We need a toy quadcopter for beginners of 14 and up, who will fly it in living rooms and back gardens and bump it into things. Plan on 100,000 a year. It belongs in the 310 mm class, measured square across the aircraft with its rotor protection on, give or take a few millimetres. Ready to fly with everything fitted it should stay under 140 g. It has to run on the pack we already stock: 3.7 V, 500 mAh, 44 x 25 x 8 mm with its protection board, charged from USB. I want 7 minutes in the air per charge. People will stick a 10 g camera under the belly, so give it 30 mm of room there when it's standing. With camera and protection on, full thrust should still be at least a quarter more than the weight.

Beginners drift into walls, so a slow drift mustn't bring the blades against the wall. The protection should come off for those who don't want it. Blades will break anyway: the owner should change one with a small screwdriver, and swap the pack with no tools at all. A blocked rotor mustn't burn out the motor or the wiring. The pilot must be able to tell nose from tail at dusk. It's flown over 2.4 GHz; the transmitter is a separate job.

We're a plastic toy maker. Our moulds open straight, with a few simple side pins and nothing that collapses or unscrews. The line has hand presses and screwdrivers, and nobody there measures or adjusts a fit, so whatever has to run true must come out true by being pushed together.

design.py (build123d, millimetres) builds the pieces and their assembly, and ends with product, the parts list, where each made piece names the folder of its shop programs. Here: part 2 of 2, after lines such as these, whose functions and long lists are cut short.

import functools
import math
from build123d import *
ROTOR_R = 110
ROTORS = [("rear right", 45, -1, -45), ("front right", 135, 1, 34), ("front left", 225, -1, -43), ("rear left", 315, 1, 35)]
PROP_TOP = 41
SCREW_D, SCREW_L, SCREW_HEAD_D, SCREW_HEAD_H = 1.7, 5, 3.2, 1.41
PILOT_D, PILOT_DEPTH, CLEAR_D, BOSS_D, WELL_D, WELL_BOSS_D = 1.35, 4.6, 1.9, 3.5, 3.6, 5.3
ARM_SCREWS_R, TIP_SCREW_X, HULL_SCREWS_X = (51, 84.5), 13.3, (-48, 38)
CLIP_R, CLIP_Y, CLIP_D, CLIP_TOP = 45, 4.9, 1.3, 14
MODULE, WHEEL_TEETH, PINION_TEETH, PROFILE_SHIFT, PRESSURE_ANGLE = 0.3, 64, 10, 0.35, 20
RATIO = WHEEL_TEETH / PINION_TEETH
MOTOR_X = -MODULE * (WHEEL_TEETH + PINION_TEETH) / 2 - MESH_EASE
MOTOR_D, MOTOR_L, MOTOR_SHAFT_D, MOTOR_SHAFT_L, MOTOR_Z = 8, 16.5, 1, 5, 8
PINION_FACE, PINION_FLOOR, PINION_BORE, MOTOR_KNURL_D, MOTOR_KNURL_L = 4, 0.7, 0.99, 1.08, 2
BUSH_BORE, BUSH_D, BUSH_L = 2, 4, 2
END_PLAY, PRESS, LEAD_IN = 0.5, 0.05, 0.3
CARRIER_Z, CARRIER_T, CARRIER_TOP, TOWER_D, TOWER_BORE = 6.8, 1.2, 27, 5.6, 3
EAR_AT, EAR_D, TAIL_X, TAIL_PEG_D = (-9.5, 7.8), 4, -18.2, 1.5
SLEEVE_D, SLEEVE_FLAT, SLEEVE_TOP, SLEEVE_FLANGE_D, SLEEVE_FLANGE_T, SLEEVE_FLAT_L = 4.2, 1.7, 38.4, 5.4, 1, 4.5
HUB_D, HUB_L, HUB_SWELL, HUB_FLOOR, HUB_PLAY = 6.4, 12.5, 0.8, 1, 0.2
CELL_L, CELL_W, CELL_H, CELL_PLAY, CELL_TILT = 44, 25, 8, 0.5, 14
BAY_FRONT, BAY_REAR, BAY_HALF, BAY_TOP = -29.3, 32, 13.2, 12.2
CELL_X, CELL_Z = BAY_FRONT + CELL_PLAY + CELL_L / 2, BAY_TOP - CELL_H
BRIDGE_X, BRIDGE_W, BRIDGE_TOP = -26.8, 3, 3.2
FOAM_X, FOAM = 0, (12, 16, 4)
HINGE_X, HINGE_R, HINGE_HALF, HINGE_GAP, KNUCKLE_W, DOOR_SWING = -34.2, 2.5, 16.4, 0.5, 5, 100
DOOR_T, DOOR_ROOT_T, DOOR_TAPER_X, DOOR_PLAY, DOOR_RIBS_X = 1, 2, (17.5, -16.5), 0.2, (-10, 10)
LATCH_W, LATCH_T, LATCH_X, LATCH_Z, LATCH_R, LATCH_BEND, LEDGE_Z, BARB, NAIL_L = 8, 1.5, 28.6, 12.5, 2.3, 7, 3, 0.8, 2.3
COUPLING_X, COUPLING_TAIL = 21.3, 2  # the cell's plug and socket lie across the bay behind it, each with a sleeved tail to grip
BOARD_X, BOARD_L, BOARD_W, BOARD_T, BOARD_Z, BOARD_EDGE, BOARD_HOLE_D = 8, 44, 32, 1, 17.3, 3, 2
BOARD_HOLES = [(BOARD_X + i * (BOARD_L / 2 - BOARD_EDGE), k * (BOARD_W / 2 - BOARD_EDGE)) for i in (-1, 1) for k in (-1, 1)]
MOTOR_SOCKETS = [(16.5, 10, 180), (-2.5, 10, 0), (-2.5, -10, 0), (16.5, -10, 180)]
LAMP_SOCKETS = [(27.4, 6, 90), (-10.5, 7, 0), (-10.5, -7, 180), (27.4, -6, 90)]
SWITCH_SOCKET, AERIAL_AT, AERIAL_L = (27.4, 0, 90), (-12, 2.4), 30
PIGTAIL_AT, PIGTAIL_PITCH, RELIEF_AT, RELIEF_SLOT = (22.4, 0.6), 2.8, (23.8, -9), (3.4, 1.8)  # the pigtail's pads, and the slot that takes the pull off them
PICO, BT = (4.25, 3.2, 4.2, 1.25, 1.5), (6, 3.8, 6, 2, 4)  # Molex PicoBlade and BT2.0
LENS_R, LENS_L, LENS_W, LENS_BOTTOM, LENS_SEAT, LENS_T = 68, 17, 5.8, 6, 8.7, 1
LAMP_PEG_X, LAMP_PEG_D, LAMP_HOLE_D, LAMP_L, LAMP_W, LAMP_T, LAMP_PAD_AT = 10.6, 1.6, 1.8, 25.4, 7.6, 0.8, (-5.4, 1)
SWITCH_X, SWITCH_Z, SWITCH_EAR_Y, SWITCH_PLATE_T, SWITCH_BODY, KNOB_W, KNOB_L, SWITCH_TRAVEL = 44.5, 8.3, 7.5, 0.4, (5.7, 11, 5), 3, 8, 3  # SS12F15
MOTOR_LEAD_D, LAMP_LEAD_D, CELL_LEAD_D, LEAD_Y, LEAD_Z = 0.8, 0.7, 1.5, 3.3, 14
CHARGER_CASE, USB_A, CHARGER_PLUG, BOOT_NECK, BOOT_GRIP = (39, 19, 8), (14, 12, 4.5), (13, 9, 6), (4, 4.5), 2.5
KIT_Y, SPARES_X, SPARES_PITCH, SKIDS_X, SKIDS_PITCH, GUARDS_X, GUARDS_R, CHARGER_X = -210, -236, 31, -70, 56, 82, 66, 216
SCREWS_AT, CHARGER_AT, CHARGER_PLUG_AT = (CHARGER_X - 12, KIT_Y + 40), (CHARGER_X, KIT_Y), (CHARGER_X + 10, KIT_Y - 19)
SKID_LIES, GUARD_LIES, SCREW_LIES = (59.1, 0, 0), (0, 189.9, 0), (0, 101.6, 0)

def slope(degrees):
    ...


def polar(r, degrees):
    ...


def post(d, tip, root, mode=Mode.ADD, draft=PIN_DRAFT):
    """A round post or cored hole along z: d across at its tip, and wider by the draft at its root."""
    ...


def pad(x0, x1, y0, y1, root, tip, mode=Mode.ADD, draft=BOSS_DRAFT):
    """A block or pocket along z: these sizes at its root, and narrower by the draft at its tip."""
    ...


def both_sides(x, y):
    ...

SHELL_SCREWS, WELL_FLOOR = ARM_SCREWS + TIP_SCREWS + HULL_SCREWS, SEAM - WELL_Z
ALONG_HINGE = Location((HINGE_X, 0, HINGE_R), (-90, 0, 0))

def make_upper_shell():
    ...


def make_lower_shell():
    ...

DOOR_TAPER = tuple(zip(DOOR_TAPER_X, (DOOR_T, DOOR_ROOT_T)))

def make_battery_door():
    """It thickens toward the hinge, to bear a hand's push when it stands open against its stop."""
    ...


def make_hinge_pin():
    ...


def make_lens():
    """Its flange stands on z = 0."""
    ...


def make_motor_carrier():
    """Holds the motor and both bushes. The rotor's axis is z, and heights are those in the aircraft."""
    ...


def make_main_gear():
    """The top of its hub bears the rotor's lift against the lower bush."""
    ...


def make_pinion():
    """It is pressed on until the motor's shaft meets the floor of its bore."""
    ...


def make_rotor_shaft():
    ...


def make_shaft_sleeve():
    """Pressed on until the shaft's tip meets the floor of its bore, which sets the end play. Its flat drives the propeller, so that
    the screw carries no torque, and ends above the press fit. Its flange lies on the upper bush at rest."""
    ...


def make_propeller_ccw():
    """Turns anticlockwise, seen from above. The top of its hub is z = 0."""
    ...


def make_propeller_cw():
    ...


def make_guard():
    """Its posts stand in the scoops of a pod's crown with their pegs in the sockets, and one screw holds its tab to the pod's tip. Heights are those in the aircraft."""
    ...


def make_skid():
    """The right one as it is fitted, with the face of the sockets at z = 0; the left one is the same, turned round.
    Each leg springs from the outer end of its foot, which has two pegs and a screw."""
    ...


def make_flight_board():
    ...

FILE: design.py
def make_lamp_board():
    """Pressed onto one peg and loose on the other, so that their distance needn't be exact. It holds the lens down."""
    with BuildPart() as board:
        with BuildSketch():
            RectangleRounded(LAMP_L, LAMP_W - 0.6, 1)
            with Locations((LAMP_PEG_X, 0)):
                Circle((LAMP_PEG_D - PRESS) / 2, mode=Mode.SUBTRACT)
            with Locations((-LAMP_PEG_X, 0)):
                Circle(LAMP_HOLE_D / 2, mode=Mode.SUBTRACT)
        extrude(amount=LAMP_T)
    return board.part


# ======== Bought parts ========
def make_screw():
    """TAPPING 1.7x5."""
    with BuildPart() as screw:
        with BuildSketch(Plane.XZ):
            Polygon((0, -SCREW_L), (0.15, -SCREW_L), (SCREW_D / 2, 0.8 * SCREW_D - SCREW_L), (SCREW_D / 2, 0), (SCREW_HEAD_D / 2, 0),
                    (SCREW_HEAD_D / 2, 0.8), (1.1, SCREW_HEAD_H), (0, SCREW_HEAD_H), align=None)
        revolve(axis=Axis.Z)
        with BuildSketch(Plane.XY.offset(SCREW_HEAD_H)):
            Rectangle(1.7, 0.4)
            Rectangle(0.4, 1.7)
        extrude(amount=-0.8, mode=Mode.SUBTRACT)
    return screw.part


def make_bush():
    with BuildPart() as bush:
        post(BUSH_D, BUSH_L, 0, draft=0)
        post(BUSH_BORE, BUSH_L, 0, Mode.SUBTRACT, 0)
        chamfer(bush.edges().filter_by(GeomType.CIRCLE), 0.15)
    return bush.part


def make_motor():
    """The can of a coreless motor, with its front face at z = 0 and its brush cap on top."""
    with BuildPart() as can:
        post(MOTOR_D, MOTOR_L - 1, 0, draft=0)
        chamfer(can.edges().sort_by(Axis.Z)[0], LEAD_IN)
        post(MOTOR_D - 0.6, MOTOR_L, MOTOR_L - 1, draft=0)
        post(MOTOR_SHAFT_D + 0.04, MOTOR_L - 1, 0, Mode.SUBTRACT, 0)
        post(MOTOR_D - 1.6, MOTOR_L - 2, 2, Mode.SUBTRACT, 0)
    return can.part


def make_armature():
    with BuildPart() as armature:
        post(MOTOR_SHAFT_D, MOTOR_L - 1.05, -MOTOR_SHAFT_L, draft=0)
        chamfer(armature.edges().sort_by(Axis.Z)[0], 0.15)
        post(MOTOR_D - 2, MOTOR_L - 2.05, 2.05, draft=0)
        with BuildSketch(Plane.XY.offset(0.5 - MOTOR_SHAFT_L)):  # a straight knurl under the pinion
            with PolarLocations(MOTOR_KNURL_D / 2 - 0.1, 8):
                RegularPolygon(0.1, 4)
        extrude(amount=MOTOR_KNURL_L)
    return armature.part


def make_cell():
    with BuildPart() as cell:
        Box(CELL_L, CELL_W, CELL_H, align=(Align.CENTER, Align.CENTER, Align.MIN))
        fillet(cell.edges().filter_by(Axis.X), 1.5)
    return cell.part


def make_foam_pad():
    with BuildPart() as foam:
        Box(*FOAM, align=(Align.CENTER, Align.CENTER, Align.MIN))
    return foam.part


def make_socket(size, tail=0):
    """An upright two-pin header with a keyway, standing on z = 0; on a lead it has a sleeved tail below."""
    long, wide, high, pitch, _ = size
    with BuildPart() as socket:
        pad(-long / 2, long / 2, -wide / 2, wide / 2, -tail, high, draft=0)
        pad(-long / 2 + 0.5, long / 2 - 0.5, -wide / 2 + 0.5, wide / 2 - 0.5, high, 1.2, Mode.SUBTRACT, 0)
        pad(-pitch / 3, pitch / 3, 0, wide, high, 1.2, Mode.SUBTRACT, 0)
    return socket.part


def make_plug(size, tail=0):
    """Its plug, where it sits in the header."""
    long, wide, high, pitch, proud = size
    with BuildPart() as plug:
        pad(-long / 2 + 0.5 - PRESS / 2, long / 2 - 0.5 + PRESS / 2, -wide / 2 + 0.5, wide / 2 - 0.5, 1.2, high + proud, draft=0)
        pad(-pitch / 3 + 0.05, pitch / 3 - 0.05, 0, wide / 2, 1.6, high + proud, draft=0)
        pad(-long / 2, long / 2, -wide / 2 + 0.5, wide / 2 - 0.5, high + proud - 0.7, high + proud + tail, draft=0)
    return plug.part


def make_switch():
    """Its mounting plate stands on z = 0, and the knob comes out below."""
    wide, long, high = SWITCH_BODY
    with BuildPart() as switch:
        with BuildSketch():
            RectangleRounded(wide, 2 * SWITCH_EAR_Y + 4.5, 1)
            with both_sides(0, SWITCH_EAR_Y):
                Circle(CLEAR_D / 2, mode=Mode.SUBTRACT)
        extrude(amount=SWITCH_PLATE_T)
        pad(-wide / 2, wide / 2, -long / 2, long / 2, SWITCH_PLATE_T, high, draft=0)
        with Locations(*((0, k * SWITCH_TRAVEL) for k in (-1, 0, 1))):
            pad(-0.6, 0.6, -0.2, 0.2, high, high + 1.5, draft=0)
        room = (KNOB_W + SWITCH_TRAVEL) / 2
        pad(-KNOB_W / 2 - 0.05, KNOB_W / 2 + 0.05, -room, room, 0, 1, Mode.SUBTRACT, 0)
        pad(-KNOB_W / 2 - 0.55, KNOB_W / 2 + 0.55, -room - 1.1, room + 1.1, 0.5, 3.05, Mode.SUBTRACT, 0)
    return switch.part


def make_switch_knob():
    with BuildPart() as knob:
        pad(-KNOB_W / 2, KNOB_W / 2, -KNOB_W / 2, KNOB_W / 2, 1, -KNOB_L, draft=0)
        pad(-KNOB_W / 2 - 0.5, KNOB_W / 2 + 0.5, -KNOB_W / 2 - 1, KNOB_W / 2 + 1, 0.55, 3, draft=0)
    return knob.part


def make_charger():
    long, wide, high = CHARGER_CASE
    with BuildPart() as case:
        Box(long, wide, high, align=(Align.CENTER, Align.CENTER, Align.MIN))
        fillet(case.edges(), 1.8)
        with Locations(Location((0, 0, high / 2), (0, 90, 0))):
            post(3.6, -long / 2 - 5, -long / 2, draft=8)
            post(6.4, -long / 2 - 3, -long / 2 - 1.5, draft=0)
    return case.part


def make_usb_plug():
    """USB type A."""
    long, wide, high = USB_A
    with BuildPart() as plug:
        pad(0, long, -wide / 2, wide / 2, -high / 2, high / 2, draft=0)
        pad(3, long, -wide / 2 + 0.3, wide / 2 - 0.3, 0, high / 2 - 0.3, Mode.SUBTRACT, 0)
        with both_sides(long - 6, 3):
            pad(-1, 1, -1.25, 1.25, 0.5, high, Mode.SUBTRACT, 0)
    return plug.part


def make_charger_plug():
    """The tapered boot that is moulded over the lead's BT2.0 socket, which is keyed like the aircraft's."""
    (long, wide, high), (neck, neck_w) = CHARGER_PLUG, BOOT_NECK
    with BuildPart() as boot:
        with BuildSketch():
            flank = [(0, neck_w / 2), (neck, wide / 2 - 0.5), (long, wide / 2)]
            Polygon(*((x, -y) for x, y in flank), *flank[::-1], align=None)
        extrude(amount=high)
        fillet([e for e in boot.edges() if abs(e.tangent_at().X) > 0.5], 1)
        pad(long - BOOT_GRIP, long, -BT[0] / 2, BT[0] / 2, (high - BT[1]) / 2, (high + BT[1]) / 2, Mode.SUBTRACT, 0)
    return boot.part


# ======== Places ========
def on_arm(rotor, r, y=0, z=0):
    return Rot(0, 0, ROTORS[rotor][1]) * Pos(r, y, z)


def in_pod(rotor, x=0, y=0, z=0):
    return on_arm(rotor, ROTOR_R + x, y, z)


def with_blades(rotor, z=0):
    return Location((*polar(ROTOR_R, ROTORS[rotor][1]), z), (0, 0, ROTORS[rotor][3]))


def on_board(x, y, turn):
    return Location((x, y, BOARD_Z + BOARD_T), (0, 0, turn))


def on_door(x):
    """A place on the door's sloping inner face."""
    (x0, z0), (x1, z1) = DOOR_TAPER
    fall = (z1 - z0) / (x0 - x1)
    return Location((x, 0, z0 + (x0 - x) * fall), (0, math.degrees(math.atan(fall)), 0))


def laid_down(piece, x, y, turn, tilt=(0, 0, 0)):
    """A loose piece of the kit as it lies on the floor."""
    tilted = Rot(*tilt) * piece
    box = tilted.bounding_box()
    return Location((x, y, 0), (0, 0, turn)) * Pos(-box.center().X, -box.center().Y, -box.min.Z) * tilted


def lead(d, colour, corners):
    """A wire along these corners, bent at three diameters' radius."""
    path = Wire(FilletPolyline(*corners, radius=3 * d).edges())
    marks = [path.location_at(k / steps) for steps in [round(path.length / (3 * d))] for k in range(steps + 1)]
    return {"d": d, "finish": f"{colour} plastic", "through": [["airframe", list(m.position), list(m.z_axis.direction)] for m in marks]}


def pin(socket, size, k, z):
    """The place at height z over one of a socket's two pins."""
    x, y, turn = socket
    dx, dy = polar(k * size[3] / 2, turn)
    return Vector(x + dx, y + dy, z)


def arm_leads(rotor):
    """Two leads to the motor and two to the lamp board, along the arm on both sides of its bosses."""
    at = lambda r, y, z: on_arm(rotor, r, y, z).position
    out, (fore, side) = [], (math.copysign(1, v) for v in polar(1, ROTORS[rotor][1]))
    motor_r, motor_top, lamp_top = ROTOR_R + MOTOR_X, MOTOR_Z + MOTOR_L, LENS_SEAT + LENS_T + LAMP_T
    plus = side * round(polar(1, MOTOR_SOCKETS[rotor][2])[0])  # the side of the arm that the plus lead takes
    colours = (("red", "blue") if ROTORS[rotor][2] < 0 else ("white", "black"))[::int(plus)]
    for k, motor_colour, lamp_colour in zip((1, -1), colours, ("red", "green")):
        plug = pin(MOTOR_SOCKETS[rotor], BT, -k * plus, BOARD_Z + BOARD_T + BT[2] + BT[4])
        out.append(lead(MOTOR_LEAD_D, motor_colour, [
            at(motor_r + 0.8, k * 1.2, motor_top), at(motor_r + 0.8, k * 1.2, motor_top + 2.5), at(motor_r - 5.2, k * 1.2, motor_top + 2.5),
            at(motor_r - 5.2, k * 2.6, LEAD_Z), at(ARM_SCREWS_R[1] + 2, k * LEAD_Y, LEAD_Z), at(CLIP_R - 5, k * LEAD_Y, LEAD_Z),
            at(CLIP_R - 12, k * 2, LEAD_Z + 1), plug + (fore * 3, side * 7, -8), plug + (0, side * 4.3, 1.7), plug + (0, side * 0.6, 2.1), plug]))
        plug = pin(LAMP_SOCKETS[rotor], PICO, -k, BOARD_Z + BOARD_T + PICO[2] + PICO[4])
        x, y, inner = LENS_R + LAMP_PAD_AT[0], k * LAMP_PAD_AT[1], abs(plug.Y) < abs(LAMP_SOCKETS[rotor][1]) - 0.5
        out.append(lead(LAMP_LEAD_D, lamp_colour, [
            at(x, y, lamp_top), at(x, y, LEAD_Z - 1.2), at(ARM_SCREWS_R[0] + 4, k * LEAD_Y, LEAD_Z - 1.2), at(CLIP_R - 5, k * 1.8, LEAD_Z - 1.2),
            at(CLIP_R - 11, k * 1.2, LEAD_Z + 2), plug + (0, side * (4.6 + 2 * inner), 2.2 + inner), plug + (0, 0, 2.2 + inner), plug]))
    return out


COUPLING_HALF, COUPLING_Z = (BT[2] + BT[4]) / 2 + COUPLING_TAIL, DOOR_T + BT[1] / 2


def supply_leads():
    """The cell's leads and the board's pigtail, each folded once in the bay. With over 30 mm free on each side, plug and socket lift
    15 mm clear of the belly to be parted. The pigtail is threaded through a slot in the board, and soldered in from above."""
    out, bend, board_top = [], 3 * CELL_LEAD_D + 0.1, BOARD_Z + BOARD_T
    cell_end, fold, apart = CELL_X + CELL_L / 2, COUPLING_HALF + bend + 0.2, CELL_LEAD_D + 0.1
    for k, colour in ((-1, "red"), (1, "black")):
        x, high = COUPLING_X + k * BT[3] / 2, COUPLING_Z + 2 * bend + 0.5
        run, exit_y, exit_z = cell_end + bend + apart * (k > 0), CELL_W / 2 - 4 + k * apart / 2, BAY_TOP - 2
        out.append(lead(CELL_LEAD_D, colour, [(cell_end, exit_y, exit_z), (run, exit_y, exit_z), (run, -fold, high + 0.3), (x, -fold, COUPLING_Z), (x, -COUPLING_HALF, COUPLING_Z)]))
        run, solder = RELIEF_AT[0] + k * apart / 2, Vector(PIGTAIL_AT[0] + k * PIGTAIL_PITCH / 2, PIGTAIL_AT[1], board_top)
        out.append(lead(CELL_LEAD_D, colour, [solder, solder + (0, 0, bend), (run, RELIEF_AT[1], board_top + bend), (run, RELIEF_AT[1], high), (run, fold, high),
                                              (x, fold, COUPLING_Z), (x, COUPLING_HALF, COUPLING_Z)]))
    return out


def body_leads():
    """The switch's leads, and the aerial, a quarter-wave wire with a free end."""
    out, board_top = [], BOARD_Z + BOARD_T
    for k in (1, -1):
        plug = pin(SWITCH_SOCKET, PICO, k, board_top + PICO[2] + PICO[4])
        tag = Vector(SWITCH_X - 0.6, SWITCH_TRAVEL * (k > 0), SWITCH_Z + SWITCH_BODY[2] + 0.9)
        out.append(lead(LAMP_LEAD_D, "yellow", [plug, plug + (0, 0, 2.2), plug + (5, 2.5, 2.2), (HULL_SCREWS_X[1], 4.6 + k / 2, tag.Z + 3), tag + (-3, 1.5 * (k < 0), 0), tag]))
    out.append(lead(LAMP_LEAD_D, "white", [(*AERIAL_AT, board_top), (*AERIAL_AT, board_top + 3), (AERIAL_AT[0] + 2 - AERIAL_L, AERIAL_AT[1], board_top + 3)]))
    return out


def charger_lead():
    """It lies in a hank between the charger and its plug."""
    (x, y), d, turns = CHARGER_AT, 2, 3
    start, end = Vector(x - CHARGER_CASE[0] / 2 - 5, y, CHARGER_CASE[2] / 2), Vector(*CHARGER_PLUG_AT, CHARGER_PLUG[2] / 2)
    hank = [(x + i * (34 - 3 * n), y - 38 + k * (12 - 2.2 * n), d / 2) for n in range(turns) for i, k in ((-1, -1), (1, -1), (1, 1), (-1, 1))]
    return lead(d, "black", [start, (x - 34, y, start.Z), *hank[:-1], (x - 12, hank[-1][1], 2.5 * d), (x - 12, end.Y, 2.5 * d), end - (8, 0, 0), end]) | {"finish": "black rubber"}


def copies(name, *numbers):
    return [f"{name}-{n}" for n in numbers]


def up_to(name, count):
    return copies(name, *range(1, count + 1))


if __name__ == "__main__":
    FOUR, UP, DOWN, FLIP = range(len(ROTORS)), [0, 0, 1], [0, 0, -1], Rot(180, 0, 0)
    screw, bush, lens, guard, skid, lamp_board = make_screw(), make_bush(), make_lens(), make_guard(), make_skid(), make_lamp_board()
    carrier, wheel, pinion, shaft, sleeve = make_motor_carrier(), make_main_gear(), make_pinion(), make_rotor_shaft(), make_shaft_sleeve()
    motor, armature, propeller_cw, propeller_ccw = make_motor(), make_armature(), make_propeller_cw(), make_propeller_ccw()
    motor_socket, motor_plug, signal_socket, signal_plug = make_socket(BT), make_plug(BT), make_socket(PICO), make_plug(PICO)
    in_bay = Location((COUPLING_X, COUPLING_HALF - COUPLING_TAIL, COUPLING_Z), (90, 0, 0))
    in_boot = Pos(*CHARGER_PLUG_AT) * Plane((CHARGER_PLUG[0] - BOOT_GRIP, 0, CHARGER_PLUG[2] / 2), (0, 1, 0), (1, 0, 0)).location
    signal_places = [on_board(*s) for s in (*LAMP_SOCKETS, SWITCH_SOCKET)]

    assembly = Compound(children=[
        Location((0, 0, 0)) * make_lower_shell(),  # Lower shell-1
        Location((0, 0, 0)) * make_upper_shell(),  # Upper shell-1
        Location((0, 0, 0)) * make_battery_door(),  # Battery door-1
        ALONG_HINGE * make_hinge_pin(),  # Hinge pin-1
        on_door(FOAM_X) * make_foam_pad(),  # Foam pad-1
        *[Pos(x, y, z - WELL_FLOOR) * FLIP * screw for x, y, z in SHELL_SCREWS],  # Shell screw
        *[in_pod(i) * carrier for i in FOUR],  # Motor carrier
        *[in_pod(i, EAR_AT[0], k * EAR_AT[1], CARRIER_Z + CARRIER_T) * screw for i in FOUR for k in (1, -1)],  # Carrier screw
        *[in_pod(i, z=z) * bush for i in FOUR for z in (CARRIER_Z, CARRIER_TOP - BUSH_L)],  # Bush
        *[in_pod(i, MOTOR_X, 0, MOTOR_Z) * motor for i in FOUR],  # Motor
        *[in_pod(i, MOTOR_X, 0, MOTOR_Z) * armature for i in FOUR],  # Armature
        *[in_pod(i, MOTOR_X, 0, MOTOR_Z - MOTOR_SHAFT_L - PINION_FLOOR) * Rot(0, 0, 180 / PINION_TEETH) * pinion for i in FOUR],  # Pinion
        *[in_pod(i) * wheel for i in FOUR],  # Main gear
        *[in_pod(i) * shaft for i in FOUR],  # Rotor shaft
        *[with_blades(i) * sleeve for i in FOUR],  # Shaft sleeve
        *[with_blades(i, PROP_TOP) * propeller_cw for i in FOUR if ROTORS[i][2] < 0],  # Propeller CW
        *[with_blades(i, PROP_TOP) * propeller_ccw for i in FOUR if ROTORS[i][2] > 0],  # Propeller CCW
        *[with_blades(i, SLEEVE_TOP + HUB_FLOOR) * screw for i in FOUR],  # Propeller screw
        *[on_arm(i, LENS_R, 0, LENS_SEAT) * lens for i in (1, 2)],  # Red lens
        *[on_arm(i, LENS_R, 0, LENS_SEAT) * lens for i in (0, 3)],  # Green lens
        *[on_arm(i, LENS_R, 0, LENS_SEAT + LENS_T + LAMP_T) * FLIP * lamp_board for i in FOUR],  # Lamp board
        Location((0, 0, BOARD_Z)) * make_flight_board(),  # Flight board-1
        *[Pos(x, y, BOARD_Z + BOARD_T) * screw for x, y in BOARD_HOLES],  # Board screw
        *[on_board(*place) * motor_socket for place in MOTOR_SOCKETS],  # Motor socket
        *[on_board(*place) * motor_plug for place in MOTOR_SOCKETS],  # Motor plug
        in_bay * make_socket(BT, COUPLING_TAIL),  # Cell socket-1
        in_bay * make_plug(BT, COUPLING_TAIL),  # Cell plug-1
        *[place * signal_socket for place in signal_places],  # Signal socket
        *[place * signal_plug for place in signal_places],  # Signal plug
        Location((SWITCH_X, 0, SWITCH_Z)) * make_switch(),  # Switch-1
        Location((SWITCH_X, -SWITCH_TRAVEL / 2, SWITCH_Z)) * make_switch_knob(),  # Switch knob-1
        *[Pos(SWITCH_X, k * SWITCH_EAR_Y, SWITCH_Z + SWITCH_PLATE_T) * screw for k in (1, -1)],  # Switch screw
        Location((CELL_X, 0, CELL_Z)) * make_cell(),  # Cell-1
        *[laid_down(propeller_cw, SPARES_X + k * SPARES_PITCH, KIT_Y, 90) for k in (1, 3)],  # Propeller CW
        *[laid_down(propeller_ccw, SPARES_X + k * SPARES_PITCH, KIT_Y, 90) for k in (0, 2)],  # Propeller CCW
        *[laid_down(skid, SKIDS_X + k * SKIDS_PITCH / 2, KIT_Y, -k * 90, SKID_LIES) for k in (1, -1)],  # Skid
        *[Location((GUARDS_X, KIT_Y, 0), (0, 0, bearing)) * laid_down(guard, GUARDS_R, 0, 180, GUARD_LIES) for _, bearing, _, _ in ROTORS],  # Guard
        *[laid_down(screw, SCREWS_AT[0] + n * 1.5 * SCREW_L, SCREWS_AT[1], 60, SCREW_LIES) for n in FOUR],  # Guard screw
        *[laid_down(screw, SCREWS_AT[0] + n * 1.5 * SCREW_L, SCREWS_AT[1] + 2 * SCREW_L, 60, SCREW_LIES) for n in FOUR],  # Skid screw
        Location((*CHARGER_AT, 0)) * make_charger(),  # Charger-1
        Location((CHARGER_AT[0] + CHARGER_CASE[0] / 2, CHARGER_AT[1], CHARGER_CASE[2] / 2)) * make_usb_plug(),  # USB plug-1
        Location((*CHARGER_PLUG_AT, 0)) * make_charger_plug(),  # Charger plug-1
        in_boot * make_socket(BT),  # Charger socket-1
    ])

    NAMES = [name for name, *_ in ROTORS]
    PROPELLERS = [f"Propeller {'CW' if ROTORS[i][2] < 0 else 'CCW'}-{i // 2 + 1}" for i in FOUR]
    LENSES = ["Green lens-1", "Red lens-1", "Red lens-2", "Green lens-2"]
    LOOSE = [*copies("Propeller CW", 3, 4), *copies("Propeller CCW", 3, 4), *up_to("Skid", 2), *up_to("Guard", 4), *up_to("Guard screw", 4), *up_to("Skid screw", 4)]
    CONNECTORS = [(kind, n + 1) for kind, count in (("Motor", 4), ("Signal", 5)) for n in range(count)]
    MOTOR = "coreless DC motor 8 x 16.5, 3.7 V 7 W, 50000 rpm, shaft 1 x 5 with a knurled end"
    SWITCH = "slide switch SS12F15, 0.5 A"
    CHARGER = "USB charging lead for one LiPo cell, 5 V to 4.2 V 0.5 A"
    CHARGER_END = "keyed socket BT2.0 in a moulded boot, on the charging lead"
    TAPPING = {"bought": f"TAPPING {SCREW_D}x{SCREW_L}"}

    def drive_steps(i):
        n = i + 1
        return [
            {"group": f"spindle {n}", "steps": [{"put": [f"Rotor shaft-{n}"]}, {"put": [f"Main gear-{n}"], "from": UP, "travel": 32}]},
            {"group": f"motor {n}", "steps": [{"put": [f"Motor-{n}", f"Armature-{n}"]}, {"put": [f"Pinion-{n}"], "from": DOWN, "travel": 6}]},
            {"group": f"drive {n}", "steps": [
                {"put": [f"Motor carrier-{n}"]},
                {"put": [f"Bush-{2 * n - 1}"], "from": DOWN, "travel": 5},
                {"put": [f"Bush-{2 * n}"], "from": UP, "travel": 5},
                {"put": [f"@spindle {n}"], "from": DOWN, "travel": 32},
                {"put": [f"Shaft sleeve-{n}"], "from": UP, "travel": 8},
                {"put": [f"@motor {n}"], "from": UP, "travel": 38}]},
            {"put": [f"@drive {n}"], "from": UP, "travel": 40}]

    def spin(turns, seconds):
        """Each rotor makes its turns, in its own direction."""
        return {"move": {f"{name} rotor": hand * 360 * n for (name, _, hand, _), n in zip(ROTORS, turns)}, "seconds": seconds, "steady": True}

    product = {
        "name": "Toy quadcopter",
        "yearly": 100000,
        "pieces": {
            "Lower shell": {"folder": "lower_shell", "material": "ABS", "finish": "white plastic"},
            "Upper shell": {"folder": "upper_shell", "material": "ABS", "finish": "white plastic"},
            "Battery door": {"folder": "battery_door", "material": "ABS", "finish": "white plastic"},
            "Hinge pin": {"folder": "hinge_pin", "material": "stainless steel 304", "finish": "stainless steel"},
            "Motor carrier": {"folder": "motor_carrier", "material": "acetal (POM)", "finish": "#a01820 plastic"},
            "Main gear": {"folder": "main_gear", "material": "acetal (POM)", "finish": "#eeeade plastic"},
            "Pinion": {"folder": "pinion", "material": "PA6", "finish": "black plastic"},
            "Rotor shaft": {"folder": "rotor_shaft", "material": "stainless steel 304", "finish": "stainless steel"},
            "Shaft sleeve": {"folder": "shaft_sleeve", "material": "acetal (POM)", "finish": "white plastic"},
            "Propeller CW": {"folder": "propeller_cw", "material": "PP", "finish": "#ececf8 plastic"},
            "Propeller CCW": {"folder": "propeller_ccw", "material": "PP", "finish": "#ececf8 plastic"},
            "Red lens": {"folder": "lens", "material": "PC", "finish": "clear red plastic"},
            "Green lens": {"folder": "lens", "material": "PC", "finish": "clear green plastic"},
            "Guard": {"folder": "guard", "material": "PP", "finish": "white plastic"},
            "Skid": {"folder": "skid", "material": "PP", "finish": "white plastic"},
            "Flight board": {"folder": "flight_board", "material": "FR4", "finish": "green plastic"},
            "Lamp board": {"folder": "lamp_board", "material": "FR4", "finish": "white plastic"},
            "Motor": {"bought": MOTOR, "material": "steel", "finish": "nickel", "grams": 3.6},
            "Armature": {"bought": MOTOR, "material": "copper", "finish": "copper", "grams": 0.6},
            "Bush": {"bought": "oiled sintered bronze bush 2 x 4 x 2", "material": "sintered bronze", "finish": "bronze", "grams": 0.13},
            "Cell": {"bought": "LiPo pouch cell 802542, 3.7 V 500 mAh 25C (50C burst), with thermistor and protection board that trips at 15 A", "finish": "aluminium", "grams": 15},
            "Foam pad": {"bought": "self-adhesive soft PU foam pad {} x {} x {}".format(*FOAM), "material": "foam", "finish": "black foam", "grams": 0.04},
            "Switch": {"bought": SWITCH, "material": "steel", "finish": "nickel", "grams": 0.7},
            "Switch knob": {"bought": SWITCH, "material": "PA6", "finish": "black plastic", "grams": 0.15},
            "Motor socket": {"bought": "header BT2.0, male, 9 A (15 A burst)", "material": "PA6", "finish": "#f0ead6 plastic", "grams": 0.25},
            "Motor plug": {"bought": "keyed plug BT2.0, female, 9 A (15 A burst)", "material": "PA6", "finish": "white plastic", "grams": 0.25},
            "Cell socket": {"bought": "battery connector BT2.0, male, 9 A (15 A burst), on a pigtail of AWG 20", "material": "PA6", "finish": "white plastic", "grams": 0.25},
            "Cell plug": {"bought": "battery connector BT2.0, female, keyed, 9 A (15 A burst)", "material": "PA6", "finish": "white plastic", "grams": 0.25},
            "Signal socket": {"bought": "header Molex PicoBlade 53047-0210, 1 A", "material": "PA6", "finish": "#f0ead6 plastic", "grams": 0.06},
            "Signal plug": {"bought": "keyed plug Molex PicoBlade 51021-0200, 1 A", "material": "PA6", "finish": "white plastic", "grams": 0.04},
            "Charger": {"bought": CHARGER, "material": "ABS", "finish": "black plastic", "grams": 5},
            "USB plug": {"bought": CHARGER, "material": "steel", "finish": "nickel", "grams": 1.5},
            "Charger plug": {"bought": CHARGER_END, "material": "PVC", "finish": "black plastic", "grams": 0.5},
            "Charger socket": {"bought": CHARGER_END, "material": "PA6", "finish": "white plastic", "grams": 0.25},
            **{f"{use} screw": TAPPING for use in ("Shell", "Carrier", "Propeller", "Board", "Switch", "Guard", "Skid")},
        },
        "bodies": {
            "airframe": ["Lower shell-1"],
            **{f"{NAMES[i]} rotor": [*(f"{p}-{i + 1}" for p in ("Rotor shaft", "Main gear", "Shaft sleeve", "Propeller screw")), PROPELLERS[i]] for i in FOUR},
            **{f"{NAMES[i]} motor": [f"Armature-{i + 1}", f"Pinion-{i + 1}"] for i in FOUR},
            "door": ["Battery door-1", "Foam pad-1"],
            "switch": ["Switch knob-1"],
        },
        "joins": [
            *([f"Bush-{n + 1}", f"Motor carrier-{n // 2 + 1}", "press"] for n in range(2 * len(ROTORS))),
            *([f"{a}-{i + 1}", f"{b}-{i + 1}", "press"] for i in FOUR
              for a, b in (("Motor", "Motor carrier"), ("Pinion", "Armature"), ("Main gear", "Rotor shaft"), ("Shaft sleeve", "Rotor shaft"))),
            ["Hinge pin-1", "Lower shell-1", "press"],
            ["Battery door-1", "Lower shell-1", "snap"],  # the latch's barb on its ledge
            ["Foam pad-1", "Battery door-1", "glue"],
            *([f"Lamp board-{i + 1}", "Lower shell-1", "press"] for i in FOUR),  # the lenses are held under them
            *([f"{kind} socket-{n}", "Flight board-1", "solder"] for kind, n in CONNECTORS),
            # The plugs hold by their sprung contacts and detents, and come out by hand
            *([f"{kind} plug-{n}", f"{kind} socket-{n}", "press"] for kind, n in (*CONNECTORS, ("Cell", 1))),
        ],
        "joints": [
            *({"name": f"{NAMES[i]} {what}", "type": "hinge", "on": "airframe", "moves": f"{NAMES[i]} {what}", "at": list(in_pod(i, x, 0, CARRIER_Z).position), "axis": UP}
              for what, x in (("rotor", 0), ("motor", MOTOR_X)) for i in FOUR),
            {"name": "door", "type": "hinge", "on": "airframe", "moves": "door", "at": [HINGE_X, 0, HINGE_R], "axis": [0, 1, 0], "range": [0, DOOR_SWING],
             "after": {"latch": LATCH_BEND}, "holds_by": ["Battery door-1", "Lower shell-1"], "lifted": True},
            {"name": "switch", "type": "slide", "on": "airframe", "moves": "switch", "at": [SWITCH_X, 0, SWITCH_Z], "axis": [0, 1, 0], "range": [0, SWITCH_TRAVEL],
             "holds_by": ["Switch knob-1", "Switch-1"]},
        ],
        "limbs": [{"name": "latch", "of": "Battery door-1", "box": [[LATCH_X + 0.3, -LATCH_W / 2 - 0.3, -1], [BAY_REAR + 2, LATCH_W / 2 + 0.3, LATCH_Z]],
                   "at": [LATCH_X + LATCH_R - LATCH_T / 2, 0, LATCH_Z], "axis": [0, 1, 0], "range": [0, LATCH_BEND]}],
        "stops": [*({"joint": "door", "at": at, "between": ["Battery door-1", "Lower shell-1"]} for at in (0, DOOR_SWING)),
                  *({"joint": "switch", "at": at, "between": ["Switch knob-1", "Switch-1"]} for at in (0, SWITCH_TRAVEL))],
        "couples": [{"follows": f"{NAMES[i]} motor", "drive": f"{NAMES[i]} rotor", "ratio": -RATIO, "between": [f"Pinion-{i + 1}", f"Main gear-{i + 1}"]} for i in FOUR],
        # At the rotor: the motor's 1.0 mN m at 37000 rpm and 4.1 at a stall, times 6.4 and 0.88. Each rotor then lifts about 0.45 N.
        "drives": [{"joint": f"{NAMES[i]} rotor", "by": [f"Motor-{i + 1}", f"Armature-{i + 1}"], "rated": 0.0056, "peak": 0.023, "speed": 34800, "brake": False} for i in FOUR],
        "tools": [{"on": "Lower shell-1", "at": [0, 0, 0], "payload_kg": 0.01}],
        "balances": True,
        # Rails: CELL, 3.7 V from the cell by AWG 20 leads and a BT2.0 plug, 4 A on average and 7.4 A at full throttle. The cell's board trips at 15 A.
        #        SW, the same behind a 0.5 A fuse and the slide switch, 0.13 A: regulator and lamps.
        #        BAT, the motors' rail, behind a main MOSFET that SW turns on. So the switch stops a rotor whose driver has failed, too.
        #        +3V0 from the regulator, 30 mA: controller, gyro with accelerometer (a jolt of 2.5 g stops all four motors) and receiver, all on the flight board.
        # Each motor (1.8 A at full throttle, 5.8 A blocked): BAT and the drain of its CSD16327Q3 (60 A) with a flyback diode, by a 9 A plug and two leads in its arm.
        #        The controller reads each motor's own voltage at its drain, and stops all four within 0.1 s when one stands still.
        #        Till then one blocked rotor makes 11 A at the most in all, and four make 15 A, as cell and leads have 0.09 ohm.
        # Each lamp board (25 mA): SW and the lamps' MOSFET, by a PicoBlade plug and two leads in its arm.
        # The switch: a PicoBlade plug and two leads. The aerial: one wire from the receiver. There are no brakes or encoders.
        "cables": [*(wire for i in FOUR for wire in arm_leads(i)), *supply_leads(), *body_leads(), charger_lead()],
        "order": [
            {"put": ["Lower shell-1"]},
            {"put": LENSES, "from": UP, "travel": 15},
            {"put": up_to("Lamp board", 4), "from": UP, "travel": 15},
            {"put": ["Switch-1", "Switch knob-1"], "from": UP, "travel": 20},
            {"put": up_to("Switch screw", 2), "from": UP, "travel": 15},
            *(step for i in FOUR for step in drive_steps(i)),
            {"put": up_to("Carrier screw", 8), "from": UP, "travel": 40},
            {"group": "board", "steps": [
                {"put": ["Flight board-1"]},
                {"put": [*up_to("Motor socket", 4), *up_to("Signal socket", 5)], "from": UP, "travel": 10}]},
            {"put": ["@board"], "from": UP, "travel": 30},
            {"put": up_to("Board screw", 4), "from": UP, "travel": 30},
            {"put": [*up_to("Motor plug", 4), *up_to("Signal plug", 5)], "from": UP, "travel": 25},
            {"put": ["Upper shell-1"], "from": UP, "travel": 35},
            {"put": up_to("Shell screw", len(SHELL_SCREWS)), "from": DOWN, "travel": 28},
            {"put": PROPELLERS, "from": UP, "travel": 15},
            {"put": up_to("Propeller screw", 4), "from": UP, "travel": 10},
            {"put": ["Cell-1"], "turn": {"at": [CELL_X - CELL_L / 2, 0, CELL_Z], "axis": [0, 1, 0], "angle": CELL_TILT},
             "path": [[2 * BRIDGE_W, 0, -2 * BRIDGE_W * slope(CELL_TILT)], [0, 0, -15]]},
            {"group": "coupling", "steps": [{"put": ["Cell socket-1"]}, {"put": ["Cell plug-1"], "from": [0, -1, 0], "travel": 8}]},
            {"put": ["@coupling"], "from": DOWN, "travel": 20},
            {"group": "door", "steps": [{"put": ["Battery door-1"]}, {"put": ["Foam pad-1"], "from": UP, "travel": 10}]},
            {"put": ["@door"], "from": DOWN, "travel": 16},
            {"put": ["Hinge pin-1"], "from": [0, -1, 0], "travel": 45},
            {"put": LOOSE, "from": UP, "travel": 50},
            {"put": ["Charger-1", "USB plug-1"], "from": UP, "travel": 50},
            {"put": ["Charger plug-1", "Charger socket-1"], "from": UP, "travel": 50},
        ],
        "beside": [*LOOSE, "Charger-1", "USB plug-1", "Charger plug-1", "Charger socket-1"],
        "show": [{"move": {"switch": SWITCH_TRAVEL}, "seconds": 0.4}, {"light": True, "seconds": 0.3},
                 spin((1, 1, 1, 1), 1), spin((5, 5, 5, 5), 1.8), spin((9, 7, 7, 9), 1.3), spin((13, 9, 11, 11), 1.3)],
        "spec": {"grams": 122, "volts": 3.7, "watts": 15, "run_hours": 0.12},
    }
